Visit note: university robotics lab, indoor flight hall

The lab wants a team of four quadrotors that carries one open box together, as a demonstrator for its work on shared lifting. The vehicles are docked to the box by hand. They never need to fly alone. The lab wants one rig a year at most.

What it must do:
- The box is a 610 mm cube, open on top, to match the lab's other handling rigs.
- It carries a 5.4 kg parcel of up to 230 x 230 x 270 mm, loaded from above and secured in the middle.
- With the parcel in, full lift is at least 1.3 times the weight.
- It hovers for 0.08 h with the box empty and 3 minutes with the parcel.
- It starts and stops at 1 m/s² in any horizontal direction, with the box within 3° of level.
- It stands inside a 2.8 m take-off square, propellers included.
- Two people carry it in, so it weighs 16 kg at most without the parcel.
- Landings can be rough: count on three times the weight.

Handling and safety:
- One person docks or removes a vehicle without tools.
- No vehicle can be released in flight, and a signal contact that opens at a dock must not stop a rotor.
- A radio stop cuts all rotors, whatever the computer is doing.

What it must fit:
- The hall's cameras track 14 mm reflective balls.
- The lab's chargers take 22.2 V lithium packs.
- Its software runs on an 85 x 56 mm single-board computer with holes at 58 x 49 mm.
- Students want to plug in small trial circuits near each vehicle.

The hall is dry and heated, and flight is at walking pace.

Our prototype workshop builds it from stock material. It can't make moulds or dies, and one technician does all the assembly.

# The design

**What sixteen rotors have to lift**

I start from a budget of 12 kg: 5.4 kg for the box with its frame and docks, and 1.65 kg for each vehicle with its pack. Adding up the pieces as I size them gives about 13.7 kg, so I check the lift with that. Hover then takes 13.7 x 9.81 / 16 = 8.4 N a rotor, and with the parcel 19.1 x 9.81 / 16 = 11.7 N.

An 11 x 4.7 propeller on a 2218 motor of 470 rpm/V gives 11.2 N steadily and 17.5 N at its peak. Sixteen give 280 N, or 1.5 times the loaded weight. Peak torque of 0.31 N m needs 0.31 x 470 / 9.55 = 15 A, against a 30 A controller.

The worst load on one dock is full thrust less the vehicle's own weight: 70 - 12 = 58 N upward, 905 mm from the box centre.

**A frame inside a card box**

The box is one folded blank of 1.2 mm card. Fixing the docks to its walls would be lightest, but 58 N acting 600 mm outside the wall is 35 N m, which a card wall can't hold. So four aluminium arms pass through the walls and meet between two 2 mm gussets. In flight the card carries little but itself.

Each arm is 50 x 25 x 1.5 mm box section in 6063-T6, with 38 mm lightening holes. The innermost hole, 144 mm from the centre, is the weak section: 58 N x 761 mm = 44 N m on 611 mm³ is 72 MPa, against a yield of about 170. Sleeves inside the tube let the gusset and middle cage bolts be tightened without crushing it.

The parcel stands on a 4 mm plywood tray that hangs from the arms on four 7 mm posts. The arm cross blocks the middle of the opening, so the parcel goes down through one quarter, about 260 mm square, on to an apron of the tray. It then slides to the centre under 358 mm of headroom, and two crossed straps hold it. Eight feet under the tray pass landing loads to the floor and leave room for the straps.

**Moving sideways without tipping the box**

With fixed docks the whole team must lean: 1 m/s² takes atan(1 / 9.81) = 5.8°, beyond the 3° allowed. A two-axis gimbal at each dock would cure that with eight drives. One roll joint along each arm is enough, because neighbouring arms are square to each other. Two opposite vehicles rolled 20° give 0.5 x 9.81 x tan 20° = 1.8 m/s². Mechanical stops stand at 22°.

A barrel turns in two 6805 bearings, 104 mm apart between centres. The lift puts 58 x 312 / 104 = 174 N on the outer one, against a static rating of about 2.6 kN. A wave spring takes out the end play. The cage round them is 6 mm plywood, located by tenons and held by aluminium angles and acetal rails.

A standard servo rated at 1.1 N m, with a 3.4 N m peak, turns the barrel. Four sets of motor and propeller, 91 g each and 219 mm off the axis, come to 0.0175 kg m². Swinging them 20° in 0.2 s takes 0.6 N m, which leaves the rest for booms and mounts. Balanced thrust acts through the roll axis, so it barely loads the servo.

**A dock that one hand can close**

A bolted flange needs tools. A magnet on a 36 mm face would need 58 N x 197 mm / 18 mm = 630 N of pull just to balance the lift, and would let go at the first knock beyond that. So each vehicle has a 15.9 mm aluminium probe that slides 114 mm into the barrel, in two acetal bushes of 16 mm bore. Its weakest section is at the cross pin: about 55 MPa.

The cross pin carries roll torque into a slot in the barrel's mouth. Pin and slot lie 1.5 mm off centre, so the probe goes in one way up only. A steel jaw drops into a notch in the probe under a 4 N spring and is backed by the barrel's slit, so it holds without power. A micro servo lifts it. One switch reports the jaw down and another the probe home.

**The vehicles**

Each has four 16 x 0.8 mm aluminium booms between two laminate plates, clamped in printed saddles. At the outer root bolt, 17.5 N x 218 mm = 3.8 N m gives 38 MPa with the hole taken off. A 10 mm plywood carrier joins the hub to the probe's bracket. The legs serve on the bench; the team itself lands on the box. One rotor, an inner one on the front vehicle, has a guard arc.

**Packs, leads and the stop**

A pack under each hub would shorten the heavy leads, but the stop signal would then have to cross the dock to reach the main switch. I strap the packs to the arms inside the box, each beside its own fuse and switch. The price is a heavy pair of leads that hangs in a loop past each roll joint.

The supply is laid out for 21.5 A a motor: 16 x 21.5 x 22.2 = 7.6 kW. That is 86 A a pack, against a 100 A fuse. At an estimated 24 A in hover, 80% of 3 Ah lasts 6 minutes; at 41 A with the parcel, 3.5.

Arming needs both switches of every dock shut. It sets a latch at the pack that then holds by itself, so a contact that opens later stops nothing. The radio stop clears all four latches without the computer. While the flight supply is live, the release servo's signal is shorted out.

**Making one, without moulds**

For a single rig, flat pieces are laser-cut or routed, and shaped ones are printed in PA12 powder, which needs no supports. Most round pieces are turned, and arms, angles and booms are sawn from stock and drilled. Motors, controllers, servos, bearings, packs and straps are bought.

**Order of assembly, and service**

Tray and arms are finished on the bench. They go into the folded box, where one technician can drive every bolt that joins them from above into posts or clinched nuts. The computer comes in on the upper gusset; arm boards, packs and cage bases follow. Each barrel is built up with its latch and slid into its cage, the cage is closed, and the vehicle is bolted to its bracket. To remove a vehicle later, open the latch, draw it out up to 30 mm, pull its two plugs and take it away.

**Against the brief**

- Box: met, a 610 mm cube, open on top; its card relies on the hall being dry.
- Parcel size: met; about 260 mm square passes, against 230, and 358 mm of headroom against 270.
- Lift with the parcel: 1.5 by calculation, against 1.3; to be confirmed on a thrust stand, since the motor's winding resistance is an estimate.
- Hover times: 6 and 3.5 minutes estimated; to be tested.
- Acceleration: 1.8 m/s² is available, against 1; holding 3° is to be tested in flight.
- Take-off square: met, 2.53 m over the propeller tips, against 2.8.
- Mass: about 13.7 kg against 16; to be weighed. It is 1.7 kg over my own budget.
- Rough landing: each arm takes 3 x 12 = 36 N from its vehicle, against 58 N in flight, and one post alone buckles at 600 N, against 403 N for the rig at three times its weight; the parcel loads only the tray. The arm's wall over a post has still to be worked out. The tray's aprons, the card floor and the glued joints are to be tested, above all for a landing on one corner.
- Docking without tools: met, by a push and two hand plugs; release needs a live dock supply, so a flat pack must be changed first.
- Release in flight, open contacts and radio stop: planned, but the boards are modelled bare; their circuits must be drawn and checked before release, then tested on a tether.
- Tracking balls, computer, 22.2 V packs: met, with 14 mm balls, holes at 58 x 49 mm for the 85 x 56 mm board, and six-cell packs. Each arm carries a small breadboard for students.

Weak spots that stay open:
- Hover with the parcel takes 105% of the motors' steady rating. It needs a motor rated for 11.7 N, or a maker's short-time rating that covers the flight.
- If one rotor fails then, its servo must hold 11.7 x 0.219 = 2.6 N m, above its rating, so the team must land at once. An imbalance at full throttle, 3.8 N m, would overpower it. The flight software must throttle back a rotor across the axis, or the servo must be rated above 3.8 N m.
- Horn and pin slots allow about 1.4° of free play in roll. Its effect on the 3° limit has to be calculated, and the slots cut closer if it's too much.

One hazard I don't accept: fifteen rotors have no guard and a rig that loses a rotor can come down, so people stay clear while they turn. Keeping them out is a need that this design misses. Before release, a net that can stop a runaway rig must close off the flying space, with a gate that blocks arming while it is open and stays locked until the rotors stop; the model that follows has neither. Three things have to be worked out first: how strong and how slack the net must be for 19.1 kg at the speed a runaway can reach, where the lab's hall can anchor it, and how the gate learns that all sixteen rotors stand still, since the radio stop only sends to the rig and hears nothing back.

design.py (build123d, millimetres) builds the pieces and their assembly, and ends with product, the parts list, where each made piece names the folder of its shop programs. Its other words: bodies: what moves as one, the first standing still; joins: how the copies of a body hold; joints: a tree, each at 0 in the pose drawn; stops: copies that meet at the end of a range; followers: pushed along until they touch; springs: their two ends; cables: drawn only; order: each copy with the way it comes from, and how far; show: about six seconds of the product at work; carries: the load of its use; yearly: how many are made in a year; spec: the ratings, loads, sizes and flows of such a product; drives: what moves each axis; tools: tool points with their payload; balances: it walks, flies, swims or balances. Part 1 of 3:

FILE: design.py
"""Cooperative lift team: four quadrotors are docked by hand on the arms of one box and carry it together."""
from functools import cache
from math import atan2, cos, degrees, hypot, pi, radians, sin, sqrt, tan

from build123d import *


# ---------------------------------------------------------------- sizes
M2_CLEAR, M25_CLEAR, M3_CLEAR, M4_CLEAR = 2.4, 2.7, 3.4, 4.5
PILOT = 1.7                                     # for 2.2 mm tapping screws

# Box and the frame in it. X runs outward along an arm.
BOX = 610
CARD = 1.2
GLUE_GAP, FLAP, FOLD_RELIEF = 0.1, 20, 6
WINDOW_W, WINDOW_H, WINDOW_Z = 48, 24, 530
ARM_W, ARM_H, ARM_WALL, ARM_TOP, ARM_END = 50, 25, 1.5, 400, 690
ARM_START = 52
ARM_Z, ARM_BOTTOM = ARM_TOP - ARM_H / 2, ARM_TOP - ARM_H
ARM_PLAY = 0.6
ARM_BREAK = 0.3                                 # on the cut edges that a hand meets
RIVET_NUT = {3: (5, 9), 4: (6, 11)}             # thread: hole and length
CRUSH_HOLE, CRUSH_D, CRUSH_L = 8, 7.95, ARM_H - ARM_WALL
WASHERS = {3: (9, 3.2, 0.8), 4: (12, 4.3, 1)}   # ISO 7093, on plywood
SMALL_WASHERS = {3: (7, 3.2, 0.5), 4: (9, 4.3, 0.8)}                    # ISO 7089
LIGHT_D, LIGHT_PITCH, LIGHT_LAST = 38, 57, 543
LIGHT_X = [LIGHT_LAST - LIGHT_PITCH * n for n in (0, 1, 3, 6, 7)]
SIDE_HOLE_D, SIDE_HOLE_X = 9, 346
WALL_PLATE_W, WALL_PLATE_H, THIN_PLY = 100, 70, 4
GUSSET_T, GUSSET_TIP, GUSSET_WAIST, GUSSET_EYE, GUSSET_BOLTS = 2, 108, 38, 40, (62, 98)
CLINCH_HOLE = 5.4                               # M4 self-clinching nut
POST_D, POST_X, POST_THREAD = 7, 265, 12
TRAY_TIP, TRAY_NOSE, TRAY_EYE, TRAY_HOLE_D, TRAY_HOLE_X = 282, 22, 110, 44, 200
APRON_ROOT, APRON_TIP, APRON_W, APRON_WINDOW, APRON_WINDOW_R = 154, 300, 116, (146, 84), 195
TRAY_FOOT_D, TRAY_FOOT_R, STRAP_T = 30, 284, 1.2
TRAY_SLOT, TRAY_SLOT_R, SINK_D = (28, 5), 145, 9
TRAY_Z = CARD + THIN_PLY
TRAY_TOP = TRAY_Z + THIN_PLY
POST_L = ARM_BOTTOM - TRAY_TOP
PACK, PACK_X, STRAP_W, STRAP_X = (106, 44, 46), 165, 20, (135, 180)
PACK_CELLS, PACK_VOLTS, ROTOR_AMPS, SERVO_VOLTS, FOAM = 6, 22.2, 21.5, 7.4, 2
PACK_BOARD, PACK_BOARD_X, PACK_HOLES, PACK_SPACER, POWER_PCB = (72, 76), 261, (62, 40), 10, 2
PACK_BOARD_TOP = ARM_TOP + PACK_SPACER + POWER_PCB
THERMISTOR, THERMISTOR_AT = (10, 5, 1), (208, -14)
HAT, HAT_HOLES, PCB = (65, 56), (58, 49), 1.6                           # Raspberry Pi HAT outline
COMPUTER_Z, HAT_GAP = 8, 11
GUSSET_TOP = ARM_TOP + GUSSET_T
HAT_Z = GUSSET_TOP + COMPUTER_Z + PCB + HAT_GAP
MARKER_D, MARKER_BASE, MARKER_X = 14, 16, 456   # the markers on the rigid arms give the pose; those on the card only tell the sides apart
RIM_MARKERS = [(0, 229, 597), (2, 14, 604), (2, -120, 604), (3, 283, 599)]   # side, along the wall, height

# Electronics on an arm
STACK_X, STACK_HOLES, STACK_SPACER = 385, (90, 40), 4
BOARD_TRAY, DOCK_BOARD = (118, 58, 6), (100, 50)
BOARD_TRAY_WINDOW = (76, 34)                    # under the board
DECK_PLATE, DECK_LEG_D, DECK_LEG_H, DECK_LUG = (72, 48, 4), 7, 31, 12
PATCH, PATCH_SHIFT = (35, 47, 9), 12
DOCK_BOARD_Z = ARM_TOP + BOARD_TRAY[2] + STACK_SPACER
DECK_TOP = DOCK_BOARD_Z + PCB + DECK_LEG_H + DECK_PLATE[2]

# Cage
CAGE_X, CAGE_L, CAGE_W, CAGE_H, PLY = 581, 126, 80, 88, 6
CAGE_END, CAGE_MID, CAGE_CLEAR = CAGE_X + CAGE_L, CAGE_X + CAGE_L / 2, CAGE_L - 2 * PLY
AXIS_H = 60
AXIS_Z = ARM_TOP + AXIS_H
RAIL_D, RAIL_THREAD = 12, 12
RAIL_Y, RAIL_H = (CAGE_W - RAIL_D) / 2, CAGE_H - RAIL_D / 2
ANGLE, ANGLE_T, ANGLE_L, ANGLE_HOLE = 16, 3, 72, 10
ANGLE_WALL_Y, ANGLE_BASE_Y = 20, 30
CAGE_BOLT_Y, CAGE_ROWS = 15, 66
TENON_W, TENON_PLAY = 30, 0.15
TIE_W, TIE_T, TIE_TAIL, CAGE_TIE_X, LEAD_TIE_X = 3.6, 1, 88, 655, 572
SLEEVE_TIE_X, BOOM_TIE_R = 668, 132

# Roll joint: two 6805 bearings, 25 x 37 x 7
BEARING_D, BEARING_OD, BEARING_W = 25, 37, 7
FLANGE_D, FLANGE_T, CUP_D, CUP_H, SHOULDER_D, FLANGE_R = 58, 3, 42, 9, 34, 25
HOUSING_SEAT, JOURNAL_D = BEARING_OD + 0.02, BEARING_D + 0.01           # H7 and k5: the outer rings slide, the inner ones are pressed
SEAT_FLOOR, WAVE_SPRING = 1, (36.5, 31, 1)      # the spring stands behind the inner bearing, which floats
FLANGE_ANGLES, DOWEL_ANGLES = (60, 180, 300), (120, 240)
DOWEL_D, DOWEL_L, DOWEL_TIGHT, DOWEL_PLY_HOLE = 3, 8, 0.02, 2.9
BARREL_X, BARREL_L, BARREL_D, BARREL_BORE = CAGE_X + PLY + 1, 120, 28, 18.5
BARREL_END = BARREL_X + BARREL_L
WALL_IN, WALL_OUT = CAGE_X + PLY, CAGE_END - PLY
INNER_BEARING, OUTER_BEARING = WALL_IN + SEAT_FLOOR + WAVE_SPRING[2], WALL_OUT - SEAT_FLOOR - BEARING_W
JOURNALS = (INNER_BEARING + BEARING_W - BARREL_X, BARREL_END - OUTER_BEARING)
BUSH_SEAT, BUSH_PLAY, BUSH_BORE, BUSH_LS, BUSH_DEPTHS = 20, 0.06, 16, (20, 72), (32, 81)
BUSH_X, BUSH_PEG_D = (BARREL_X + BUSH_DEPTHS[0] - BUSH_LS[0], BARREL_END - BUSH_DEPTHS[1]), 3.2
KEY_D, KEY_L, KEY_TIGHT, KEY_Y = 4, 24, 0.025, 1.5                      # off centre, so that the probe goes in one way up
KEY_SLOT, HORN_SLOT, FLARE_ANGLE = (4.1, 8, 4.5), (4.2, 6, 1), 30       # width, depth, depth of the flared mouth
EDGE = 0.5                                                              # lead-in chamfers
SERVO, SERVO_SHAFT_Y, SERVO_BACK = (41, 40, 20), 10, CAGE_X - 36        # standard servo case
SERVO_FLANGE, SERVO_HOLES, HORN_NOTCH = (4, 54, 18), (48, 10), (10, 28)
CAP_T, CAP_SKIRT, CAP_WALL, IDLER_D, IDLER_L = 4, 2, 1.5, 22, 13
STUB_D, STUB_L, SPLINE_L, OUTPUT_GEAR = 6, 10, 10, (14, 3)
ROLLS, ROLL_STOP = (0, 7, -5, -1), 22           # right, back, left and front vehicle; the controller keeps 2 degrees off the stops
WING_X, WING_T, WING_TIP, WING_END, WING_ROOT = 680, 8, 41.5, 4, (15, -10)

# Latch; Y and Z count from the roll axis
SLIT_X, SLIT_W, JAW_T, JAW_LOW, JAW_H = 622, 4.3, 4, 5.7, 8.8
JAW_PIVOT_Y, JAW_TIP_Y, JAW_TIP_H, JAW_BACK_Y, JAW_BORE = -26, 30, 2.5, 8, 5.1
JAW_X, JAW_PIVOT_Z, JAW_TOP = SLIT_X + SLIT_W / 2, JAW_LOW + JAW_H / 2, JAW_LOW + JAW_H
SLEEVE_X, SLEEVE_L, SLEEVE_D, SLEEVE_PLAY = 598, 92, 36, 0.6
SLEEVE_SCREW_X, SLEEVE_FLAT = (604, 684), 17
HOME_X, HOME_D, HOME_PITCH, HOME_L, HOME_GAP, HOME_CLEAR = 610, 5, 0.5, 20, 0.25, 5.5   # proximity switch
CHEEK_T, CHEEK_GAP, SLIT_TOP, TOWER_W, TOWER_TOP = 5, 5, 20, 12, 28
SPRING_D, SPRING_WIRE, SPRING_COILS, SPRING_FREE, SPRING_SEAT = 6, 0.6, 6, 15, 26
SPRING_L = SPRING_SEAT - JAW_TOP
MICRO, MICRO_X, MICRO_Y, MICRO_Z, MICRO_SHAFT_Z = (24, 12, 23), 632, 21.7, 1, 5.5   # micro servo case
MICRO_EAR_X, MICRO_EAR_T, MICRO_HOLES, LUG_D, LUG_L, HORN_R = 4, 2, 28, 7, 7, 9
MICRO_MID = MICRO_Z + MICRO_SHAFT_Z
SWITCH, SWITCH_Y, PLUNGER_Y, SWITCH_LUG, SWITCH_SET = (5.8, 12.8, 6.5), -23.6, -20, 3.5, 0.6
SWITCH_Z, PLUNGER, PLUNGER_TRAVEL = JAW_LOW - 1 - SWITCH[2], (1.6, 2.4, 4), 0.7
SWITCH_SCREWS = [(SWITCH_Y + s * 6.5 / 2, SWITCH_Z + 1.5) for s in (1, -1)]   # D2F-size microswitch

# Probe, bracket and carrier
PROBE_D, PROBE_TIP_X, PROBE_TIP_D, PROBE_CONE = 15.9, 594, 8, 8
NOTCH_Z, NOTCH_W, PROBE_HOLLOW, PROBE_THREAD = 5.5, 4.9, (10, 97), 10
BOSS_D, BOSS_NECK, BOSS_CONE, BRACKET_X = 36, 26, 10, 735
SPIGOT_D, SPIGOT_L, SPIGOT_SEAT = 13.95, 2, (14, 2.2)
KEY_X = BARREL_END - KEY_SLOT[1] + KEY_D / 2 + 0.4
HOME_Y = PROBE_D / 2 + HOME_GAP
BRACKET, BRACKET_FOOT, BRACKET_T, BRACKET_L, BRACKET_DROP = 25, 30, 4, 100, 10
BOSS_SCREW_Y, BOSS_SCREW_Z, BRACKET_BOLT, BRACKET_BOLT_Y = 12, 3, 10, 36
TOE_SCREW, TOE_SCREW_Y = 24, 22                 # from below
HUB_X, CARRIER_W, CARRIER_TAIL, CARRIER_T = 905, 100, 60, 10
LEAD_SLOT, LEAD_SLOT_X, CARRIER_WINDOW = (34, 22), -100, 66

# Vehicle; heights count from the axis of the booms
BOOM_D, BOOM_WALL, BOOM_END, MOTOR_R = 16, 0.8, 350, 310
BOOM_START, ROOT_BOLTS, BOOM_HOLE_D = 46, (56, 92), 3.2
MOUNT_BOLT = 22
BOOM_HOLES = (*ROOT_BOLTS, MOTOR_R - MOUNT_BOLT, MOTOR_R + MOUNT_BOLT)
BOOM_ANGLES = (45, 135, 225, 315)               # the middle two point to the box and are blue
LEAD_SIDES = (-1, -1, 1, 1)                     # the side of each boom that carries its controller
SADDLE_L, SADDLE_W, SADDLE_R, HUB_HALF = 60, 14, 78, 11
PLATE_T, PLATE_CORE, PLATE_ARM_W, PLATE_ARM_R, PLATE_BLEND = 2, 80, 28, 108, 12
PLUG_SLOT_W, PLUG_SLOT_LS, PLUG_SLOT_R = 10, (40, 20), 26               # for two plugs and for one
HUB_TOP = HUB_HALF + PLATE_T
BOOM_RISE = HUB_TOP - BRACKET_DROP
HUB_HOLES, POWER_BOARD, HUB_SPACER = 56, 64, 16
POWER_Z = STACK_SPACER - HUB_HALF
DECK, DECK_POST_D, DECK_POST_L, DECK_POST_THREAD = 70, 6, 30, 10
DECK_Z = HUB_TOP + DECK_POST_L
FLIGHT_BOARD, RECEIVER, SIGNAL_BOARD = (38, 38, 11), (22, 36, 10), (54, 44)
FOAM_PAD = 36
SIGNAL_Z = DECK_Z + PLATE_T + FOAM
PLUG_HEAD = 5
INSERT_HEAD, CORE_D, CORE_L, CORE_WEB = 1.2, 14.1, 9, 1.6
MOUNT_W, MOUNT_L, MOUNT_EAR, MOUNT_D, MOUNT_LOW, MOUNT_TOP, MOUNT_FLANGE = 14, 64, 13, 28, 9, 15, 4
MOTOR_HOLES = [(r * cos(radians(a)), r * sin(radians(a))) for r, a in ((8, 45), (9.5, 135), (8, 225), (9.5, 315))]   # 16 x 19 mm motor base
VENT_R, VENT_D, VENT_GROOVE = 9, 3.8, (4, 2)
BELL_D, BELL_LOW, BELL_TOP, DRIVE_FACE, STUD_D, STUD_L = 28, 7, 33, 41, 5, 7
STACK_LOW, STACK_H = 10, 18
PROP_D, PROP_PITCH, PROP_HUB_D, PROP_HUB_H = 280, 119, 14, 8
BLADE = [(4, 9, 4.5), (20, 16, 3.8), (37, 23, 3), (54, 28, 2.5), (71, 30, 2.2), (88, 29, 2), (105, 26, 1.7), (122, 20, 1.4), (133, 13, 1.1), (PROP_D / 2, 5, 0.8)]   # radius, chord, thickness
NUT_D, NUT_H, NUT_SHANK, NUT_TIP, NUT_THREAD, NUT_DRILL, TOMMY_D, TOMMY_Z = 11, 14, 4, 2, 8.2, 9.5, 2, 9.4
LEG_W, LEG_T, LEG_BEND = 11, 4, 9
LEG = [(84, -HUB_TOP - LEG_T / 2), (104, -HUB_TOP - LEG_T / 2), (165, -118), (278, -(BOOM_D + LEG_T) / 2), (296, -(BOOM_D + LEG_T) / 2)]
ESC, ESC_R, ESC_NECK = (45, 9, 20), 182, 9
GUARD_R, GUARD_Z, GUARD_ARC, GUARD_SPOKES, GUARD_TURN = 175, 60, 50, (0, 42, -42), 17
GUARD_RIM, SPOKE_D, SPOKE_L, SPOKE_ROOTS, SPOKE_PLAY = (5, 7), 5, 156, (6.5, 13, 13), 0.3
FOOT_D, FOOT_H, FOOT_FLOOR, SPOKE_LOW, SOCKET_D, SOCKET_L = 15, 12, 3, 4, 10, 18
SHOE_FROM, SHOE_TO, SHOE_W, SHOE_PLAY = -5, 17, 23, 0.3

# Where the plugs and solder pads stand on the boards
SOCKET_SHIFTS, XT60_PITCH, XT60_HOLE = (10.5, 0, 0, -10.5), 7.2, 4.5    # upright XT60 sockets
XT90_X, XT90_PINS_X, XT90_PITCH, XT90_HOLE = -45, -20, 10.9, 3.8        # XT90PW plug, its mouth outside the hub
SIGNAL_PLUGS = {"dock": (-22, 0), "flight": (22, 0), 0: (10, 17), 1: (-10, 17), 2: (-10, -17), 3: (10, -17)}
DOCK_PLUGS = {"supply": (-43, -6), "link": (-41, 6), "vehicle": (12, 19), "latch": (29, 19), "angle": (44, 7), "roll": (44, -7), "switch": (35, -19), "home": (25, -19),
              "patch": (14, -19), "cells": (-24, -7)}
PACK_PLUGS = {"balance": (-14, 32), "cells": (16, 32), "supply": (-6, -32), "thermistor": (-20, -32)}
INLET_X, INLET_HOLE, OUTLET_X, OUTLET_PITCH, OUTLET_HOLE = -22, 5.4, 22, 14, 4.4   # upright XT90 and 10 AWG pads
LINK_PLUGS = {0: (27, 0), 1: (0, 16), 2: (-27, 0), 3: (-9, -23), "kill": (12, -23)}

UP = (Align.CENTER, Align.CENTER, Align.MIN)
DOWN = (Align.CENTER, Align.CENTER, Align.MAX)
ALONG = (Align.MIN, Align.CENTER, Align.CENTER)


def grid(x, y):
    """The four corners of a centred x by y pattern."""
    return [(i * x / 2, j * y / 2) for i, j in ((1, 1), (-1, 1), (-1, -1), (1, -1))]


def polar(r, angle):
    return r * cos(radians(angle)), r * sin(radians(angle))


def four_times(*lobe):
    """The corners of a plate with four like lobes."""
    return [tuple(Vector(p).rotate(Axis.Z, a))[:2] for a in range(0, 360, 90) for p in lobe]


# ---------------------------------------------------------------- box and frame
@cache
def make_box():
    """One wrapped blank: four walls, a glue flap at the back left corner, a floor and three floor flaps."""
    half, inside, lap = BOX / 2, BOX / 2 - CARD, CARD + GLUE_GAP
    run = BOX - 2 * FOLD_RELIEF
    with BuildPart() as box:
        with BuildSketch(Plane.XY.offset(FOLD_RELIEF)) as walls:
            Polygon((-half, half), (-half, inside), (inside, inside), (inside, -inside), (-inside, -inside), (-inside, inside - lap),
                    (-half + FLAP, inside - lap), (-half + FLAP, half - lap), (-half, half - lap), (-half, -half), (half, -half), (half, half), align=None)
            at = lambda *spots: [v for v in walls.vertices() if any(abs(v.X - x) + abs(v.Y - y) < 0.01 for x, y in spots)]
            fillet(at((inside, inside), (inside, -inside), (-inside, -inside), (-inside, inside - lap)), CARD)
            fillet(at((half, half), (half, -half), (-half, -half), (-half, half - lap)), 2 * CARD)
        extrude(amount=BOX - FOLD_RELIEF)
        for side in range(4):
            low, reach, width = (0, BOX - FOLD_RELIEF, run) if side == 3 else (lap, FLAP, run - 2 * FLAP)
            with BuildSketch(Plane.XZ.rotated((0, 0, 90 * side))) as flap:
                Polygon((half, FOLD_RELIEF), (inside, FOLD_RELIEF), (inside, low + CARD), (half - reach, low + CARD), (half - reach, low), (half, low), align=None)
                fillet(flap.vertices().sort_by_distance((inside, low + CARD, 0))[0], CARD)
                fillet(flap.vertices().sort_by_distance((half, low, 0))[0], 2 * CARD)
            extrude(amount=width / 2, both=True)
        for plane in (Plane.XZ, Plane.YZ):
            with BuildSketch(plane):
                with Locations((0, WINDOW_Z)):
                    Rectangle(WINDOW_W, WINDOW_H)
                with Locations((0, ARM_Z)):
                    Rectangle(ARM_W + ARM_PLAY, ARM_H + ARM_PLAY)
            extrude(amount=BOX, both=True, mode=Mode.SUBTRACT)
    return box.part


@cache
def make_wall_plate():
    with BuildPart() as plate:
        with BuildSketch():
            RectangleRounded(WALL_PLATE_W, WALL_PLATE_H, 8)
            Rectangle(ARM_W + ARM_PLAY, ARM_H + ARM_PLAY, mode=Mode.SUBTRACT)
        extrude(amount=THIN_PLY)
    return plate.part


@cache
def make_load_tray():
    """Four lobes hang on the posts. Between them an apron lies under each opening of the arm cross, and the parcel slides from there to the middle."""
    apron = [tuple(Vector(u, v * APRON_W / 2).rotate(Axis.Z, 45))[:2] for u, v in ((APRON_ROOT, -1), (APRON_TIP, -1), (APRON_TIP, 1), (APRON_ROOT, 1))]
    with BuildPart() as tray:
        with BuildSketch() as outline:
            Polygon(*four_times((TRAY_TIP, -TRAY_NOSE), (TRAY_TIP, TRAY_NOSE), *apron), align=None)
            fillet(outline.vertices(), 15)
            Circle(TRAY_EYE / 2, mode=Mode.SUBTRACT)
            with PolarLocations(TRAY_HOLE_X, 4):
                Circle(TRAY_HOLE_D / 2, mode=Mode.SUBTRACT)
            with PolarLocations(APRON_WINDOW_R, 4, 45):
                RectangleRounded(*APRON_WINDOW, 20, mode=Mode.SUBTRACT)
            with PolarLocations(TRAY_SLOT_R, 4):
                SlotOverall(*TRAY_SLOT, rotation=90, mode=Mode.SUBTRACT)
        extrude(amount=THIN_PLY)
        with PolarLocations(POST_X, 4):
            Hole(M4_CLEAR / 2)
    return tray.part


@cache
def make_tray_foot():
    """Eight hold the tray off the box's floor, so that the straps pass under it."""
    with BuildPart() as foot:
        Cylinder(TRAY_FOOT_D / 2, THIN_PLY, align=UP)
        with Locations(Rot(180, 0, 0)):
            CounterSinkHole(M4_CLEAR / 2, SINK_D / 2, counter_sink_angle=90)
    return foot.part


def tapped_rod(d, length, thread, depth):
    """A round spacer with a blind thread in each end; the drill goes three pitches deeper."""
    core, extra = {3: (2.5, 1.5), 4: (3.3, 2.5)}[thread]
    point = core / 2 / tan(radians(59))
    with BuildPart() as rod:
        with BuildSketch(Plane.XZ):
            end = [(0, depth + extra + point), (core / 2, depth + extra), (core / 2, depth), (thread / 2, depth), (thread / 2, 0), (d / 2 - 0.3, 0), (d / 2, 0.3)]
            Polygon(*end, *[(r, length - z) for r, z in reversed(end)], align=None)
        revolve(axis=Axis.Z)
    return rod.part


@cache
def make_tray_post():
    return tapped_rod(POST_D, POST_L, 4, POST_THREAD)


def gusset_plate(bolt_hole):
    with BuildPart() as gusset:
        with BuildSketch() as outline:
            Polygon(*four_times((GUSSET_TIP, -ARM_W / 2), (GUSSET_TIP, ARM_W / 2), (GUSSET_WAIST, GUSSET_WAIST)), align=None)
            fillet(outline.vertices(), 8)
            Circle(GUSSET_EYE / 2, mode=Mode.SUBTRACT)
        extrude(amount=GUSSET_T)
        for r in GUSSET_BOLTS:
            with PolarLocations(r, 4):
                Hole(bolt_hole / 2)
    return gusset.part


@cache
def make_gusset():
    with BuildPart() as gusset:
        add(gusset_plate(M4_CLEAR))
        with Locations(*grid(*HAT_HOLES)):
            Hole(M25_CLEAR / 2)
    return gusset.part


@cache
def make_lower_gusset():
    """Its nuts are clinched in, so that every bolt is driven from above."""
    return gusset_plate(CLINCH_HOLE)


@cache
def make_crush_sleeve():
    """Drops through a reamed hole in the arm's top wall and stands on the bottom one, flush with the top."""
    with BuildPart() as sleeve:
        with BuildSketch(Plane.XZ):
            Polygon((M4_CLEAR / 2, 0), (CRUSH_D / 2 - 0.3, 0), (CRUSH_D / 2, 0.3), (CRUSH_D / 2, CRUSH_L), (M4_CLEAR / 2, CRUSH_L), align=None)
        revolve(axis=Axis.Z)
    return sleeve.part


CAGE_BOLTS = [(CAGE_MID, CAGE_BOLT_Y), (CAGE_MID, -CAGE_BOLT_Y)]
CAGE_SCREWS = [(CAGE_MID + x, y) for x, y in grid(CAGE_ROWS, 2 * CAGE_BOLT_Y)]
SLEEVED_BOLTS = [*[(x, 0) for x in GUSSET_BOLTS], *CAGE_BOLTS]
ARM_BOLTS = [(POST_X, 0), *SLEEVED_BOLTS]       # the post's screw goes down through its hole and bears on the bottom wall
RIVET_NUTS = [(middle + x, y) for middle, pattern in ((PACK_BOARD_X, PACK_HOLES), (STACK_X, STACK_HOLES)) for x, y in grid(*pattern)]


@cache
def make_dock_arm():
    """Its origin lies on the upright centre line of the box, level with the arm's top face."""
    with BuildPart() as arm:
        with BuildSketch(Plane.YZ.offset(ARM_START)):
            with Locations((0, -ARM_H / 2)):
                Rectangle(ARM_W, ARM_H)
                Rectangle(ARM_W - 2 * ARM_WALL, ARM_H - 2 * ARM_WALL, mode=Mode.SUBTRACT)
        extrude(amount=ARM_END - ARM_START)
        chamfer([edge for end in arm.faces().filter_by(Axis.X) for edge in end.outer_wire().edges()], ARM_BREAK)
        with Locations(*[Location((x, 0, z), (turn, 0, 0)) for x in LIGHT_X for z, turn in ((0, 0), (-ARM_H, 180))]):
            CounterSinkHole(LIGHT_D / 2, LIGHT_D / 2 + ARM_BREAK, 2 * ARM_WALL, 90)
        with Locations(*ARM_BOLTS):
            Hole(M4_CLEAR / 2)
            Hole(CRUSH_HOLE / 2, 2 * ARM_WALL)
        with Locations(*RIVET_NUTS):
            Hole(RIVET_NUT[3][0] / 2, 2 * ARM_WALL)
        with Locations(*CAGE_SCREWS):
            Hole(RIVET_NUT[4][0] / 2, 2 * ARM_WALL)
        with Locations(*[Location((SIDE_HOLE_X, -s * ARM_W / 2, -ARM_H / 2), (s * 90, 0, 0)) for s in (1, -1)]):
            CounterSinkHole(SIDE_HOLE_D / 2, SIDE_HOLE_D / 2 + ARM_BREAK, 2 * ARM_WALL, 90)
    return arm.part


def foam(length, width):
    with BuildPart() as pad:
        with BuildSketch():
            RectangleRounded(length, width, 3)
        extrude(amount=FOAM)
    return pad.part


@cache
def make_pack_pad():
    return foam(*PACK[:2])


def bare_board(size, corner, holes=(), hole_d=3.2, thickness=PCB):
    with BuildPart() as board:
        with BuildSketch():
            RectangleRounded(*size, corner)
            if holes:
                with Locations(*holes):
                    Circle(hole_d / 2, mode=Mode.SUBTRACT)
        extrude(amount=thickness)
    return board.part


@cache
def make_pack_board():
    with BuildPart() as board:
        add(bare_board(PACK_BOARD, 3, grid(*PACK_HOLES), thickness=POWER_PCB))
        for x, pitch, d in ((INLET_X, XT90_PITCH, INLET_HOLE), (OUTLET_X, OUTLET_PITCH, OUTLET_HOLE)):
            with Locations((x, pitch / 2), (x, -pitch / 2)):
                Hole(d / 2)
    return board.part


@cache
def make_link_board():
    return bare_board(HAT, 3, grid(*HAT_HOLES), M25_CLEAR)


@cache
def make_dock_board():
    return bare_board(DOCK_BOARD, 3, grid(*STACK_HOLES))


@cache
def make_board_tray():
    with BuildPart() as tray:
        with BuildSketch():
            RectangleRounded(*BOARD_TRAY[:2], 4)
            RectangleRounded(*BOARD_TRAY_WINDOW, 6, mode=Mode.SUBTRACT)
            with Locations(*grid(*STACK_HOLES)):
                Circle(4.5 / 2, mode=Mode.SUBTRACT)
        extrude(amount=BOARD_TRAY[2])
    return tray.part


@cache
def make_board_deck():
    with BuildPart() as deck:
        with BuildSketch(Plane.XY.offset(DECK_LEG_H)):
            RectangleRounded(*DECK_PLATE[:2], 3)
            with Locations((0, STACK_HOLES[1] / 2), (0, -STACK_HOLES[1] / 2)):
                SlotCenterToCenter(STACK_HOLES[0], DECK_LUG)
        extrude(amount=DECK_PLATE[2])
        with Locations(*grid(*STACK_HOLES)):
            Cylinder(DECK_LEG_D / 2, DECK_LEG_H, align=UP)
            Hole(M3_CLEAR / 2)
    return deck.part


# ---------------------------------------------------------------- cage and roll joint
@cache
def make_cage_base():
    with BuildPart() as base:
        with BuildSketch():
            Rectangle(CAGE_CLEAR, CAGE_W)
            Rectangle(CAGE_L, TENON_W)  # a tenon at each end sets that wall's place and height
            with Locations(*[(x - CAGE_MID, y) for x, y in CAGE_BOLTS + CAGE_SCREWS]):
                Circle(M4_CLEAR / 2, mode=Mode.SUBTRACT)
            with Locations(*grid(CAGE_CLEAR - 2 * ANGLE_HOLE, 2 * ANGLE_BASE_Y)):
                Circle(M3_CLEAR / 2, mode=Mode.SUBTRACT)
        extrude(amount=PLY)
    return base.part


DOWELS = [polar(FLANGE_R, a) for a in DOWEL_ANGLES]


def end_plate_sketch():
    """Both end plates, seen along the roll axis, which is their origin."""
    with BuildSketch() as plate:
        with Locations((0, CAGE_H / 2 - AXIS_H)):
            Rectangle(CAGE_W, CAGE_H)
        fillet(plate.vertices().group_by(Axis.Y)[-1], RAIL_D / 2)
        with Locations((RAIL_Y, RAIL_H - AXIS_H), (-RAIL_Y, RAIL_H - AXIS_H)):
            Circle(M4_CLEAR / 2, mode=Mode.SUBTRACT)
        with Locations(*[(y, PLY + ANGLE_HOLE - AXIS_H) for y in (ANGLE_WALL_Y, -ANGLE_WALL_Y)], *[polar(FLANGE_R, a) for a in FLANGE_ANGLES]):
            Circle(M3_CLEAR / 2, mode=Mode.SUBTRACT)
        with Locations(*DOWELS):
            Circle(DOWEL_PLY_HOLE / 2, mode=Mode.SUBTRACT)
        with Locations((0, -AXIS_H)):
            Rectangle(TENON_W + TENON_PLAY, 2 * PLY, mode=Mode.SUBTRACT)
    return plate.sketch


SERVO_SCREWS = [(SERVO_SHAFT_Y + y, z) for y, z in grid(*SERVO_HOLES)]


@cache
def make_servo_plate():
    with BuildPart() as plate:
        extrude(end_plate_sketch(), amount=PLY)
        with BuildSketch():
            with Locations((SERVO_SHAFT_Y, 0)):
                Rectangle(SERVO[1] + 0.6, SERVO[2] + 0.6)
            Rectangle(*HORN_NOTCH)  # lets the horn through
        extrude(amount=PLY, mode=Mode.SUBTRACT)
        with Locations(*SERVO_SCREWS):
            Hole(PILOT / 2)
    return plate.part


@cache
def make_mouth_plate():
    with BuildPart() as plate:
        extrude(end_plate_sketch(), amount=PLY)
        Hole(BARREL_D / 2)
    return plate.part


def angle_stock(foot, leg, wall, length):
    """Angle along Y, its heel on that axis, its foot along +X and its leg along +Z."""
    with BuildPart() as stock:
        with BuildSketch(Plane.XZ):
            Polygon((0, 0), (foot, 0), (foot, wall), (wall, wall), (wall, leg), (0, leg), align=None)
        extrude(amount=length / 2, both=True)
    return stock.part


@cache
def make_cage_angle():
    with BuildPart() as angle:
        add(angle_stock(ANGLE, ANGLE, ANGLE_T, ANGLE_L))
        with Locations((ANGLE_HOLE, ANGLE_BASE_Y), (ANGLE_HOLE, -ANGLE_BASE_Y)):
            Hole(3 / 2)
        with Locations(*[Location((0, y, ANGLE_HOLE), (0, 90, 0)) for y in (ANGLE_WALL_Y, -ANGLE_WALL_Y)]):
            Hole(3 / 2)
    return angle.part


@cache
def make_cage_rail():
    return tapped_rod(RAIL_D, CAGE_CLEAR, 4, RAIL_THREAD)


@cache
def make_bearing_housing():
    with BuildPart() as housing:
        with BuildSketch(Plane.XZ):
            Polygon((SHOULDER_D / 2, 0), (FLANGE_D / 2, 0), (FLANGE_D / 2, FLANGE_T), (CUP_D / 2, FLANGE_T), (CUP_D / 2, CUP_H - EDGE), (CUP_D / 2 - EDGE, CUP_H),
                    (HOUSING_SEAT / 2 + EDGE, CUP_H), (HOUSING_SEAT / 2, CUP_H - EDGE), (HOUSING_SEAT / 2, SEAT_FLOOR), (SHOULDER_D / 2, SEAT_FLOOR), align=None)
        revolve(axis=Axis.Z)
        with Locations(*[polar(FLANGE_R, a) for a in FLANGE_ANGLES]):
            Hole(3 / 2)
        with Locations(*DOWELS):
            Hole((DOWEL_D - DOWEL_TIGHT) / 2)
    return housing.part


@cache
def make_roll_barrel():
    """Along X from its servo end. One cross slot takes the servo's horn, the other the probe's key pin."""
    with BuildPart() as barrel:
        with BuildSketch():
            ends = [[(depth, BARREL_BORE / 2), (depth, BUSH_SEAT / 2), (EDGE, BUSH_SEAT / 2), (0, BUSH_SEAT / 2 + EDGE), (0, JOURNAL_D / 2 - EDGE),
                     (EDGE, JOURNAL_D / 2), (journal, JOURNAL_D / 2), (journal, BARREL_D / 2)] for depth, journal in zip(BUSH_DEPTHS, JOURNALS)]
            Polygon(*ends[0], *[(BARREL_L - x, r) for x, r in reversed(ends[1])], align=None)
        revolve(axis=Axis.X)
        for end, inward, y, (width, depth, flare) in ((0, 1, 0, HORN_SLOT), (BARREL_L, -1, KEY_Y, KEY_SLOT)):
            flank = [(end, width / 2 + flare * tan(radians(FLARE_ANGLE))), (end + inward * flare, width / 2), (end + inward * depth, width / 2)]
            with BuildSketch():
                Polygon(*[(x, y + v) for x, v in flank], *[(x, y - v) for x, v in reversed(flank)], align=None)
            extrude(amount=BARREL_D / 2, both=True, mode=Mode.SUBTRACT)
        with Locations((JAW_X - BARREL_X, 0, JAW_LOW)):
            Box(SLIT_W, BARREL_D, BARREL_D, align=UP, mode=Mode.SUBTRACT)
        with Locations(*[(x - BARREL_X, 0, BARREL_D / 2) for x in SLEEVE_SCREW_X]):
            Hole(3 / 2, BARREL_D / 2)
        with Locations(Location((HOME_X - BARREL_X, BARREL_D / 2, 0), (-90, 0, 0))):
            Hole(HOME_D / 2, BARREL_D / 2)
    return barrel.part


BUSH_CONE = (1.2, 2.5)                          # lead-in for the probe


def pegged_bush(i):
    """A push fit in the barrel; the tip of a sleeve screw stands in its cross hole."""
    outer, inner, length = (BUSH_SEAT - BUSH_PLAY) / 2, BUSH_BORE / 2, BUSH_LS[i]
    with BuildPart() as bush:
        with BuildSketch(Plane.XZ):
            Polygon((inner, EDGE), (inner + EDGE, 0), (outer - EDGE, 0), (outer, EDGE), (outer, length - EDGE), (outer - EDGE, length), (inner + BUSH_CONE[0], length),
                    (inner, length - BUSH_CONE[1]), align=None)
        revolve(axis=Axis.Z)
        with Locations(Location((0, outer, SLEEVE_SCREW_X[i] - BUSH_X[i]), (-90, 0, 0))):
            Hole(BUSH_PEG_D / 2, outer)
    return bush.part


@cache
def make_bush():
    """Carries the probe's tip; the home switch looks through its side."""
    with BuildPart() as bush:
        add(pegged_bush(0))
        with Locations(Location((BUSH_SEAT / 2, 0, HOME_X - BUSH_X[0]), (0, 90, 0))):
            Hole(HOME_CLEAR / 2, BUSH_SEAT / 2)
    return bush.part


@cache
def make_mouth_bush():
    """Reaches from the key pin to the jaw, and guides the probe all that way."""
    return pegged_bush(1)


MICRO_SCREWS = [(MICRO_Y, MICRO_MID + s * MICRO_HOLES / 2) for s in (1, -1)]
LUG_X = MICRO_X + MICRO_EAR_X + MICRO_EAR_T
CHEEK_L = CHEEK_GAP + 2 * CHEEK_T
WING_TOP = hypot(RAIL_Y, RAIL_H - AXIS_H) * sin(atan2(RAIL_H - AXIS_H, RAIL_Y) - radians(ROLL_STOP)) - RAIL_D / 2


@cache
def make_latch_sleeve():
    """Slides over the barrel and carries the jaw's pivot, the spring, the release servo and the switch. Its origin is the jaw's plane."""
    with BuildPart() as sleeve:
        with BuildSketch(Plane.YZ.offset(SLEEVE_X - JAW_X)):
            Circle(SLEEVE_D / 2)
        extrude(amount=SLEEVE_L)
        with BuildSketch(Plane.YZ):  # cheeks
            with Locations((JAW_PIVOT_Y, JAW_PIVOT_Z)):
                Circle(JAW_H / 2 + 0.6)
            Polygon((JAW_PIVOT_Y, JAW_LOW - 0.6), (TOWER_W / 2, JAW_LOW - 0.6), (TOWER_W / 2, TOWER_TOP), (-TOWER_W / 2, TOWER_TOP), (JAW_PIVOT_Y, JAW_TOP + 0.6), align=None)
        extrude(amount=CHEEK_L / 2, both=True)
        with BuildSketch(Plane.YZ.offset(WING_X - JAW_X)):  # two wings meet the cage's rails at the ends of the roll
            wing = [WING_ROOT, (WING_TIP, WING_TOP - WING_END), (WING_TIP, WING_TOP)]
            Polygon(*wing, *[(-y, z) for y, z in reversed(wing)], align=None)
        extrude(amount=WING_T)
        with BuildSketch(Plane.YZ.offset(LUG_X - JAW_X)):  # lugs for the servo's ears
            for y, z in MICRO_SCREWS:
                with Locations((y, z)):
                    Circle(LUG_D / 2)
                with Locations((y, z)):
                    Rectangle(y - 2, LUG_D, align=(Align.MAX, Align.CENTER))
        extrude(amount=LUG_L)
        with Locations((MICRO_X - JAW_X - 4, MICRO_Y, MICRO_MID)):
            Box(MICRO[0] + 5, MICRO[1] + 0.4, MICRO[2] + 0.4, align=ALONG, mode=Mode.SUBTRACT)
        with Locations((MICRO_X - JAW_X - 8, MICRO_Y, MICRO_MID)):
            Box(8 + MICRO_EAR_X + MICRO_EAR_T, MICRO[1] + 0.4, MICRO_HOLES + 2 * LUG_D, align=ALONG, mode=Mode.SUBTRACT)
        low, high = SWITCH_Z - 2.5, JAW_LOW - 0.2
        with Locations((0, SWITCH_Y, low)):  # a flat for the switch
            Box(2 * CHEEK_L, SWITCH[1] + 0.8, high - low, align=UP, mode=Mode.SUBTRACT)
        with BuildSketch(Plane.YZ.offset(SWITCH[0] / 2)):  # slotted, so that the switch can be set
            with Locations((SWITCH_Y + 0.5, (low + JAW_PIVOT_Z - 2) / 2)):
                Rectangle(SWITCH[1] + 3, JAW_PIVOT_Z - 2 - low)
            with Locations(*SWITCH_SCREWS):
                SlotCenterToCenter(2 * SWITCH_SET, M2_CLEAR, rotation=90, mode=Mode.SUBTRACT)
        extrude(amount=SWITCH_LUG)
        with Locations((0, 0, JAW_LOW - 0.8)):
            Box(CHEEK_GAP, 2 * SLEEVE_D, SLIT_TOP - JAW_LOW + 0.8, align=UP, mode=Mode.SUBTRACT)
        Cylinder(SPRING_D / 2 + 0.4, SPRING_SEAT, align=UP, mode=Mode.SUBTRACT)
        with Locations(*[(x - JAW_X, 0, SLEEVE_D / 2) for x in SLEEVE_SCREW_X]):
            CounterBoreHole(M3_CLEAR / 2, 3.5, SLEEVE_D / 2 - SLEEVE_FLAT, SLEEVE_D / 2)
        with Locations(Location((HOME_X - JAW_X, SLEEVE_D / 2, 0), (-90, 0, 0))):  # a seat for the home switch's nut
            CounterBoreHole(HOME_CLEAR / 2, 5.5, SLEEVE_D / 2 - SLEEVE_FLAT, SLEEVE_D / 2)
        with BuildSketch(Plane.YZ):
            with Locations((0, -SLEEVE_PLAY / 2)):  # it seats on the barrel under its screws
                Circle((BARREL_D + SLEEVE_PLAY) / 2)
            with Locations((JAW_PIVOT_Y, JAW_PIVOT_Z)):
                Circle(3.2 / 2)
        extrude(amount=SLEEVE_L, both=True, mode=Mode.SUBTRACT)
        with BuildSketch(Plane.YZ.offset(LUG_X - JAW_X)):
            with Locations(*MICRO_SCREWS):
                Circle(PILOT / 2)
        extrude(amount=LUG_L, mode=Mode.SUBTRACT)
    return sleeve.part


@cache
def make_latch_jaw():
    with BuildPart() as jaw:
        with BuildSketch():
            Polygon((JAW_PIVOT_Y, JAW_LOW), (JAW_TIP_Y, JAW_LOW), (JAW_TIP_Y, JAW_LOW + JAW_TIP_H), (JAW_BACK_Y, JAW_TOP), (JAW_PIVOT_Y, JAW_TOP), align=None)
            with Locations((JAW_PIVOT_Y, JAW_PIVOT_Z)):
                Circle(JAW_H / 2)
                Circle(JAW_BORE / 2, mode=Mode.SUBTRACT)
        extrude(amount=JAW_T)
    return jaw.part


def tube(outer, inner, length):
    with BuildPart() as ring:
        with BuildSketch():
            Circle(outer / 2)
            Circle(inner / 2, mode=Mode.SUBTRACT)
        extrude(amount=length)
    return ring.part


@cache
def make_latch_spring():
    return tube(SPRING_D, SPRING_D - 2 * SPRING_WIRE, SPRING_L)


@cache
def make_servo_cover():
    """A cover on the roll servo's back. Its origin is the roll axis, on its outer face."""
    with BuildPart() as cap:
        with BuildSketch():
            with Locations((SERVO_SHAFT_Y, 0)):
                RectangleRounded(SERVO[1] + 2 * CAP_WALL + 0.4, SERVO[2] + 2 * CAP_WALL + 0.4, 3.5)
        extrude(amount=CAP_T + CAP_SKIRT)
        with BuildSketch(Plane.XY.offset(CAP_T)):
            with Locations((SERVO_SHAFT_Y, 0)):
                RectangleRounded(SERVO[1] + 0.4, SERVO[2] + 0.4, 2)
        extrude(amount=CAP_SKIRT, mode=Mode.SUBTRACT)
        Hole((STUB_D + 0.6) / 2)
    return cap.part


# ---------------------------------------------------------------- vehicle
PROBE_L = BRACKET_X - PROBE_TIP_X
BRACKET_BOLTS, TOE_SCREWS = [(BRACKET_BOLT, s * BRACKET_BOLT_Y) for s in (1, -1)], [(TOE_SCREW, s * TOE_SCREW_Y) for s in (1, -1)]
BOSS_SCREWS = [(BOSS_SCREW_Y, BOSS_SCREW_Z), (-BOSS_SCREW_Y, BOSS_SCREW_Z)]


@cache
def make_probe():
    """Along X from its tip: cone, latch notch, key pin hole, the boss that is the depth stop, and the bracket's spigot.
    The notch crosses the top only, so the underside that bears on the bushes is unbroken."""
    boss, r, end = BARREL_END - PROBE_TIP_X, PROBE_D / 2, PROBE_L + SPIGOT_L
    with BuildPart() as probe:
        with BuildSketch():
            Polygon((0, 0), (0, PROBE_TIP_D / 2), (PROBE_CONE, r), (boss, r), (boss, BOSS_NECK / 2), (boss + BOSS_CONE, BOSS_D / 2), (PROBE_L, BOSS_D / 2),
                    (PROBE_L, SPIGOT_D / 2), (end - EDGE, SPIGOT_D / 2), (end, SPIGOT_D / 2 - EDGE), (end, 0), align=None)
        revolve(axis=Axis.X)
        with Locations((JAW_X - PROBE_TIP_X, 0, NOTCH_Z)):
            Box(NOTCH_W, PROBE_D, PROBE_D, align=UP, mode=Mode.SUBTRACT)
        with Locations((KEY_X - PROBE_TIP_X, KEY_Y)):
            Hole((KEY_D - KEY_TIGHT) / 2)
        with Locations(Plane.YZ.offset(end)):
            Hole(PROBE_HOLLOW[0] / 2, PROBE_HOLLOW[1])
        with Locations(Plane.YZ.offset(PROBE_L)), Locations(*BOSS_SCREWS):
            Hole(4 / 2, PROBE_THREAD)
            Hole(3.3 / 2, PROBE_THREAD + 2.5)
    return probe.part


@cache
def make_probe_bracket():
    """The carrier hangs on two rows: bolts at the heel take the lift, screws at the toe a landing."""
    with BuildPart() as bracket:
        add(angle_stock(BRACKET_FOOT, BRACKET, BRACKET_T, BRACKET_L))
        with Locations(*BRACKET_BOLTS):
            Hole(M4_CLEAR / 2)
        with Locations(*TOE_SCREWS):
            Hole(4 / 2)
        with Locations(*[Location((0, y, BRACKET_DROP + z), (0, 90, 0)) for y, z in BOSS_SCREWS]):
            Hole(M4_CLEAR / 2)
        with Locations(Location((0, 0, BRACKET_DROP), (0, -90, 0))):
            Hole(SPIGOT_SEAT[0] / 2, SPIGOT_SEAT[1])
    return bracket.part


@cache
def make_carrier_plate():
    """Reaches from the bracket to beyond the hub, whose centre is its origin."""
    nose = BRACKET_X - HUB_X
    with BuildPart() as carrier:
        with BuildSketch() as outline:
            with Locations((nose, 0)):
                Rectangle(CARRIER_TAIL - nose, CARRIER_W, align=(Align.MIN, Align.CENTER))
            fillet(outline.vertices(), 3)
            RectangleRounded(CARRIER_WINDOW, CARRIER_WINDOW, 6, mode=Mode.SUBTRACT)
            with Locations((LEAD_SLOT_X, 0)):
                RectangleRounded(*LEAD_SLOT, 6, mode=Mode.SUBTRACT)
            with Locations(*[(nose + x, y) for x, y in BRACKET_BOLTS + TOE_SCREWS]):
                Circle(M4_CLEAR / 2, mode=Mode.SUBTRACT)
            with PolarLocations(ROOT_BOLTS[0], 4, 45):
                Circle(M3_CLEAR / 2, mode=Mode.SUBTRACT)
        extrude(amount=CARRIER_T)
    return carrier.part

@cache
def make_hub_plate():
    with BuildPart() as plate:
        with BuildSketch() as outline:
            Rectangle(PLATE_CORE, PLATE_CORE)
            for a in BOOM_ANGLES[:2]:
                SlotOverall(2 * PLATE_ARM_R, PLATE_ARM_W, rotation=a)
            fillet([v for v in outline.vertices() if Vector(v).length < PLATE_CORE], PLATE_BLEND)
            for length, start in zip(PLUG_SLOT_LS, (0, 90)):
                with PolarLocations(PLUG_SLOT_R, 2, start):
                    RectangleRounded(PLUG_SLOT_W, length, 3, mode=Mode.SUBTRACT)
        extrude(amount=PLATE_T)
        with Locations(*grid(HUB_HOLES, HUB_HOLES), *[polar(r, a) for r in ROOT_BOLTS for a in BOOM_ANGLES]):
            Hole(M3_CLEAR / 2)
    return plate.part


@cache
def make_deck():
    with BuildPart() as deck:
        with BuildSketch():
            RectangleRounded(DECK, DECK, 6)
        extrude(amount=PLATE_T)
        with Locations(*grid(HUB_HOLES, HUB_HOLES)):
            Hole(M3_CLEAR / 2)
    return deck.part


@cache
def make_deck_post():
    return tapped_rod(DECK_POST_D, DECK_POST_L, 3, DECK_POST_THREAD)


@cache
def make_foam_pad():
    return foam(FOAM_PAD, FOAM_PAD)


SOCKETS = [Rot(0, 0, a + 45 * side) * Pos(PLUG_SLOT_R, y) for a, side, y in zip(BOOM_ANGLES, LEAD_SIDES, SOCKET_SHIFTS)]


@cache
def make_power_board():
    with BuildPart() as board:
        add(bare_board((POWER_BOARD, POWER_BOARD), 4, grid(HUB_HOLES, HUB_HOLES), thickness=POWER_PCB))
        with Locations(*SOCKETS), GridLocations(0, XT60_PITCH, 1, 2):
            Hole(XT60_HOLE / 2)
        with Locations((XT90_PINS_X, 0)), GridLocations(0, XT90_PITCH, 1, 2):
            Hole(XT90_HOLE / 2)
    return board.part


@cache
def make_signal_board():
    return bare_board(SIGNAL_BOARD, 3)


@cache
def make_boom():
    """Its origin is the centre of the hub."""
    with BuildPart() as boom:
        with BuildSketch(Plane.YZ.offset(BOOM_START)):
            Circle(BOOM_D / 2)
            Circle(BOOM_D / 2 - BOOM_WALL, mode=Mode.SUBTRACT)
        extrude(amount=BOOM_END - BOOM_START)
        with Locations(*[(r, 0) for r in BOOM_HOLES]):
            Hole(BOOM_HOLE_D / 2)
    return boom.part


@cache
def make_boom_saddle():
    with BuildPart() as saddle:
        with BuildSketch(Plane.XY.offset(HUB_HALF)):
            with Locations((SADDLE_R, 0)):
                RectangleRounded(SADDLE_L, SADDLE_W, 3)
        extrude(amount=-6)
        Cylinder(BOOM_D / 2, 2 * BOOM_END, rotation=(0, 90, 0), mode=Mode.SUBTRACT)
        with Locations(*[(r, 0) for r in ROOT_BOLTS]):
            Hole(M3_CLEAR / 2)
    return saddle.part


def boom_core(end, inward, bolts, head_d, head):
    """Fills the tube under each bolt, so that the bolt can't crush it. A web joins the cores to a head on the tube's end."""
    with BuildPart() as core:
        with Locations((end - inward * head / 2, 0)):
            Cylinder(head_d / 2, head, rotation=(0, 90, 0))
        if head > 2:
            chamfer(core.edges().filter_by(GeomType.CIRCLE).sort_by(Axis.X)[-1], 1)
        with Locations(((end + bolts[-1]) / 2, 0)):
            Box(abs(end - bolts[-1]), CORE_WEB, CORE_D - 4)
        with Locations(*[(r, 0) for r in bolts]):
            Cylinder(CORE_D / 2, CORE_L, rotation=(0, 90, 0))
            Hole((M3_CLEAR + 0.2) / 2)
    return core.part


@cache
def make_boom_plug():
    return boom_core(BOOM_END, -1, (BOOM_HOLES[3], BOOM_HOLES[2]), BOOM_D + 1, PLUG_HEAD)


@cache
def make_boom_insert():
    return boom_core(BOOM_START, 1, ROOT_BOLTS, BOOM_D, INSERT_HEAD)


@cache
def make_motor_mount():
    """Its origin is where the motor's axis meets the boom's."""
    with BuildPart() as mount:
        with BuildSketch(Plane.XY.offset(MOUNT_EAR)):
            SlotOverall(MOUNT_L, MOUNT_W)
        extrude(amount=-8)
        chamfer(mount.edges().group_by(Axis.Z)[-1], 1.5)
        with Locations((0, 0, MOUNT_LOW)):
            Cylinder(MOUNT_D / 2, MOUNT_TOP - MOUNT_LOW, align=UP)
        Cylinder(BOOM_D / 2, 2 * MOUNT_L, rotation=(0, 90, 0), mode=Mode.SUBTRACT)
        with Locations((MOUNT_BOLT, 0), (-MOUNT_BOLT, 0), *MOTOR_HOLES):
            Hole(M3_CLEAR / 2)
        with Locations(*MOTOR_HOLES):  # room for the screw heads and their washers
            Cylinder((SMALL_WASHERS[3][0] + 0.3) / 2, MOUNT_TOP - MOUNT_FLANGE, align=UP, mode=Mode.SUBTRACT)
        with Locations((0, 0, MOUNT_TOP)):  # room for the shaft's clip
            Hole(4, 2.5)
        with Locations((0, VENT_R), (0, -VENT_R)):  # two of the motor's vents open downward
            Hole(VENT_D / 2)
        with Locations((0, 0, MOUNT_TOP)):  # the two over the boom breathe through a groove
            Box(MOUNT_D + 2, *VENT_GROOVE, align=DOWN, mode=Mode.SUBTRACT)
    return mount.part


@cache
def make_leg():
    with BuildPart() as leg:
        with BuildLine(Plane.XZ) as middle:
            FilletPolyline(*LEG, radius=LEG_BEND)
        with BuildSketch(Plane.YZ.offset(LEG[0][0])):
            with Locations((0, LEG[0][1])):
                Rectangle(LEG_W, LEG_T)
        sweep(path=middle.wire())
        with Locations((BOOM_HOLES[1], 0), (BOOM_HOLES[2], 0)):
            Hole(M3_CLEAR / 2, 2 * HUB_TOP)
    return leg.part


# The guard's pieces share an origin: the underside of the foot, on the outer bolt of the motor mount.
RIM_CENTRE, SPOKE_FOCUS = Vector(-MOUNT_BOLT, 0, GUARD_Z - MOUNT_EAR), Vector(0, 0, SPOKE_LOW)
SPOKE_TIPS = [RIM_CENTRE + Vector(polar(GUARD_R, a)) for a in GUARD_SPOKES]
SPOKES = [Plane(SPOKE_FOCUS, z_dir=tip - SPOKE_FOCUS).offset(root).location for tip, root in zip(SPOKE_TIPS, SPOKE_ROOTS)]


@cache
def make_guard_foot():
    """Its shoe straddles the mount's ear and the boom, so that a knock can't turn the guard."""
    along = Plane.XY.rotated((0, 0, -GUARD_TURN))
    with BuildPart() as foot:
        with BuildSketch(along.offset(FOOT_FLOOR)):
            with Locations(((SHOE_FROM + SHOE_TO) / 2, 0)):
                RectangleRounded(SHOE_TO - SHOE_FROM, SHOE_W, 2)
        extrude(amount=-FOOT_FLOOR - MOUNT_EAR)
        with BuildSketch(along):
            with Locations((-MOUNT_BOLT, 0)):
                SlotOverall(MOUNT_L + SHOE_PLAY, MOUNT_W + SHOE_PLAY)
        extrude(amount=-MOUNT_EAR, mode=Mode.SUBTRACT)
        with Locations(along.offset(-MOUNT_EAR)):
            Cylinder((BOOM_D + SHOE_PLAY) / 2, MOUNT_L, rotation=(0, 90, 0), mode=Mode.SUBTRACT)
        Cylinder(FOOT_D / 2, FOOT_H, align=UP)
        for spoke, root in zip(SPOKES, SPOKE_ROOTS):
            with Locations(spoke * Pos(0, 0, SOCKET_L)):
                Cylinder(SOCKET_D / 2, SOCKET_L + root - 4.5, align=DOWN)
        with Locations(*SPOKES):
            Cylinder((SPOKE_D + SPOKE_PLAY) / 2, SOCKET_L, align=UP, mode=Mode.SUBTRACT)
        with Locations((0, 0, FOOT_H)):
            CounterBoreHole(M3_CLEAR / 2, 7.6 / 2, FOOT_H - FOOT_FLOOR)
    return foot.part


@cache
def make_guard_spoke():
    with BuildPart() as spoke:
        Cylinder(SPOKE_D / 2, SPOKE_L, align=UP)
    return spoke.part


@cache
def make_guard_rim():
    with BuildPart() as rim:
        with BuildSketch(Plane.XY.offset(RIM_CENTRE.Z)):
            with BuildLine():
                arc = CenterArc((RIM_CENTRE.X, 0), GUARD_R, -GUARD_ARC, 2 * GUARD_ARC, mode=Mode.PRIVATE)
            SlotArc(arc, GUARD_RIM[0])
        extrude(amount=GUARD_RIM[1] / 2, both=True)
        with Locations(*[Plane(tip, z_dir=tip - SPOKE_FOCUS).offset(-2) for tip in SPOKE_TIPS]):
            Cylinder(SOCKET_D / 2, 12)
            Cylinder((SPOKE_D + SPOKE_PLAY) / 2, 14, mode=Mode.SUBTRACT)
    return rim.part


# ---------------------------------------------------------------- bought parts
@cache
def make_screw(kind, d, length):
    """ISO 4762 cap, ISO 7380 button, ISO 10642 countersunk or a pan-head tapping screw."""
    head, high = {"cap": ({2: 3.8, 2.5: 4.5, 3: 5.5, 4: 7}.get(d), d), "button": (1.9 * d, 0.55 * d), "sunk": (2.24 * d, 0.62 * d), "tapping": (4.2, 1.8)}[kind]
    tip = [(0, -length), (0.2, -length), (d / 2, 0.8 * d - length)] if kind == "tapping" else [(0, -length), (0.38 * d, -length), (d / 2, 0.12 * d - length)]
    top = 0 if kind == "sunk" else high
    with BuildPart() as screw:
        with BuildSketch(Plane.XZ):
            if kind == "sunk":
                Polygon(*tip, (d / 2, -high), (head / 2, 0), (0, 0), align=None)
            elif kind == "cap":
                Polygon(*tip, (d / 2, 0), (head / 2, 0), (head / 2, 0.9 * high), (head / 2 - 0.08 * d, high), (0, high), align=None)
            else:
                Polygon(*tip, (d / 2, 0), (head / 2, 0), (head / 2, 0.15 * high), (0.42 * head, 0.55 * high), (0.24 * head, high), (0, high), align=None)
        revolve(axis=Axis.Z)
        with BuildSketch(Plane.XY.offset(top)):
            RegularPolygon((0.4 if kind == "cap" else 0.31) * d, 6, major_radius=False)
        extrude(amount=-0.55 * high, mode=Mode.SUBTRACT)
    return screw.part


@cache
def make_lock_nut(d):
    """ISO 10511."""
    flats, body, high = {2: (4, 1.6, 2.2), 2.5: (5, 2, 2.75), 3: (5.5, 2.4, 4), 4: (7, 3.2, 5)}[d]
    with BuildPart() as nut:
        with BuildSketch():
            RegularPolygon(flats / 2, 6, major_radius=False)
        extrude(amount=body)
        Cylinder(0.45 * flats, high, align=UP)
        Hole(d / 2)
    return nut.part


@cache
def make_pin(d, length):
    """ISO 2338."""
    with BuildPart() as pin:
        Cylinder(d / 2, length, align=UP)
        chamfer(pin.edges().filter_by(GeomType.CIRCLE), d / 10)
    return pin.part


@cache
def make_thin_nut():
    """ISO 4035 M5."""
    with BuildPart() as nut:
        with BuildSketch():
            RegularPolygon(4, 6, major_radius=False)
        extrude(amount=2.5)
        Hole(HOME_D / 2)
    return nut.part


@cache
def make_clinch_nut():
    """M4."""
    with BuildPart() as nut:
        Cylinder(7.9 / 2, 2, align=UP)
        Cylinder(CLINCH_HOLE / 2, 0.9, align=DOWN)
        Hole(4 / 2)
    return nut.part


@cache
def make_spacer(outer, inner, length):
    return tube(outer, inner, length)


@cache
def make_rivet_nut(thread):
    d, length = RIVET_NUT[thread]
    return tube(d, thread, length)


@cache
def make_inner_ring():
    return tube(28.8, BEARING_D, BEARING_W)


@cache
def make_outer_ring():
    return tube(BEARING_OD, 28.9, BEARING_W)


@cache
def make_motor_stator():
    """Base, bearing tube with its two bearings, and twelve wound teeth."""
    with BuildPart() as stator:
        with BuildSketch(Plane.XZ):
            Polygon((3.6, 0), (12, 0), (12.5, 0.5), (12.5, 4), (13.5, 6.3), (12, 6.3), (11, 4.5), (5.5, 4.5), (5.5, 28), (4, 28), (4, 27.6), (2.05, 27.6), (2.05, 24.6),
                    (3.4, 24.6), (3.4, 3.4), (2.05, 3.4), (2.05, 0.4), (3.6, 0.4), align=None)
        revolve(axis=Axis.Z)
        with BuildSketch(Plane.XY.offset(STACK_LOW)):  # laminations
            with PolarLocations(5.3, 12):
                Rectangle(5.2, 1.6, align=(Align.MIN, Align.CENTER))
            with PolarLocations(10.5, 12):
                Rectangle(0.8, 4.2)
        extrude(amount=STACK_H)
        with BuildSketch(Plane.XY.offset(STACK_LOW - 1.5)):  # windings
            with PolarLocations(8.2, 12):
                Rectangle(3.2, 3.1)
        extrude(amount=STACK_H + 3)
        with Locations(*MOTOR_HOLES):
            Hole(3 / 2, 4.5)
        with PolarLocations(VENT_R, 4):  # vents
            Hole(2, 4.5)
    return stator.part


@cache
def make_motor_rotor():
    """Bell with fourteen magnets, shaft, retaining clip, drive face and M5 stud."""
    r, stud = BELL_D / 2, DRIVE_FACE + PROP_HUB_H + STUD_L
    with BuildPart() as rotor:
        with BuildSketch(Plane.XZ):
            Polygon((0, -1.5), (2, -1.5), (2, -0.3), (3.2, -0.3), (3.2, 0.3), (2, 0.3), (2, 27.7), (3.2, 27.7), (3.2, 30.5), (r - 1, 30), (r - 1, BELL_LOW), (r, BELL_LOW),
                    (r, BELL_TOP - 1.5), (r - 1.5, BELL_TOP), (7, BELL_TOP + 2.5), (6, BELL_TOP + 3.5), (6, DRIVE_FACE), (STUD_D / 2, DRIVE_FACE), (STUD_D / 2, stud), (0, stud), align=None)
        revolve(axis=Axis.Z)
        with BuildSketch(Plane.XY.offset(STACK_LOW)):  # magnets
            with PolarLocations(12.2, 14):
                Rectangle(1.8, 4.2)
        extrude(amount=STACK_H)
        with PolarLocations(9.8, 6):  # vents
            Hole(2)
    return rotor.part


@cache
def make_propeller(hand):
    """hand 1 turns anticlockwise, seen from above."""
    with BuildPart() as blade:
        for r, chord, thick in BLADE:
            twist = hand * min(degrees(atan2(PROP_PITCH, 2 * pi * r)), r)
            with BuildSketch(Plane.YZ.offset(r) * Pos(0, PROP_HUB_H / 2) * Rot(0, 0, twist)):
                with BuildLine():
                    ThreePointArc((-chord / 2, 0), (0, 0.7 * thick), (chord / 2, 0))
                    ThreePointArc((chord / 2, 0), (0, -0.3 * thick), (-chord / 2, 0))
                make_face()
        loft()
    with BuildPart() as propeller:
        Cylinder(PROP_HUB_D / 2, PROP_HUB_H, rotation=(0, 0, 90), align=UP)
        with PolarLocations(0, 2):
            add(blade.part)
        Hole((STUD_D + 0.1) / 2)
    return propeller.part
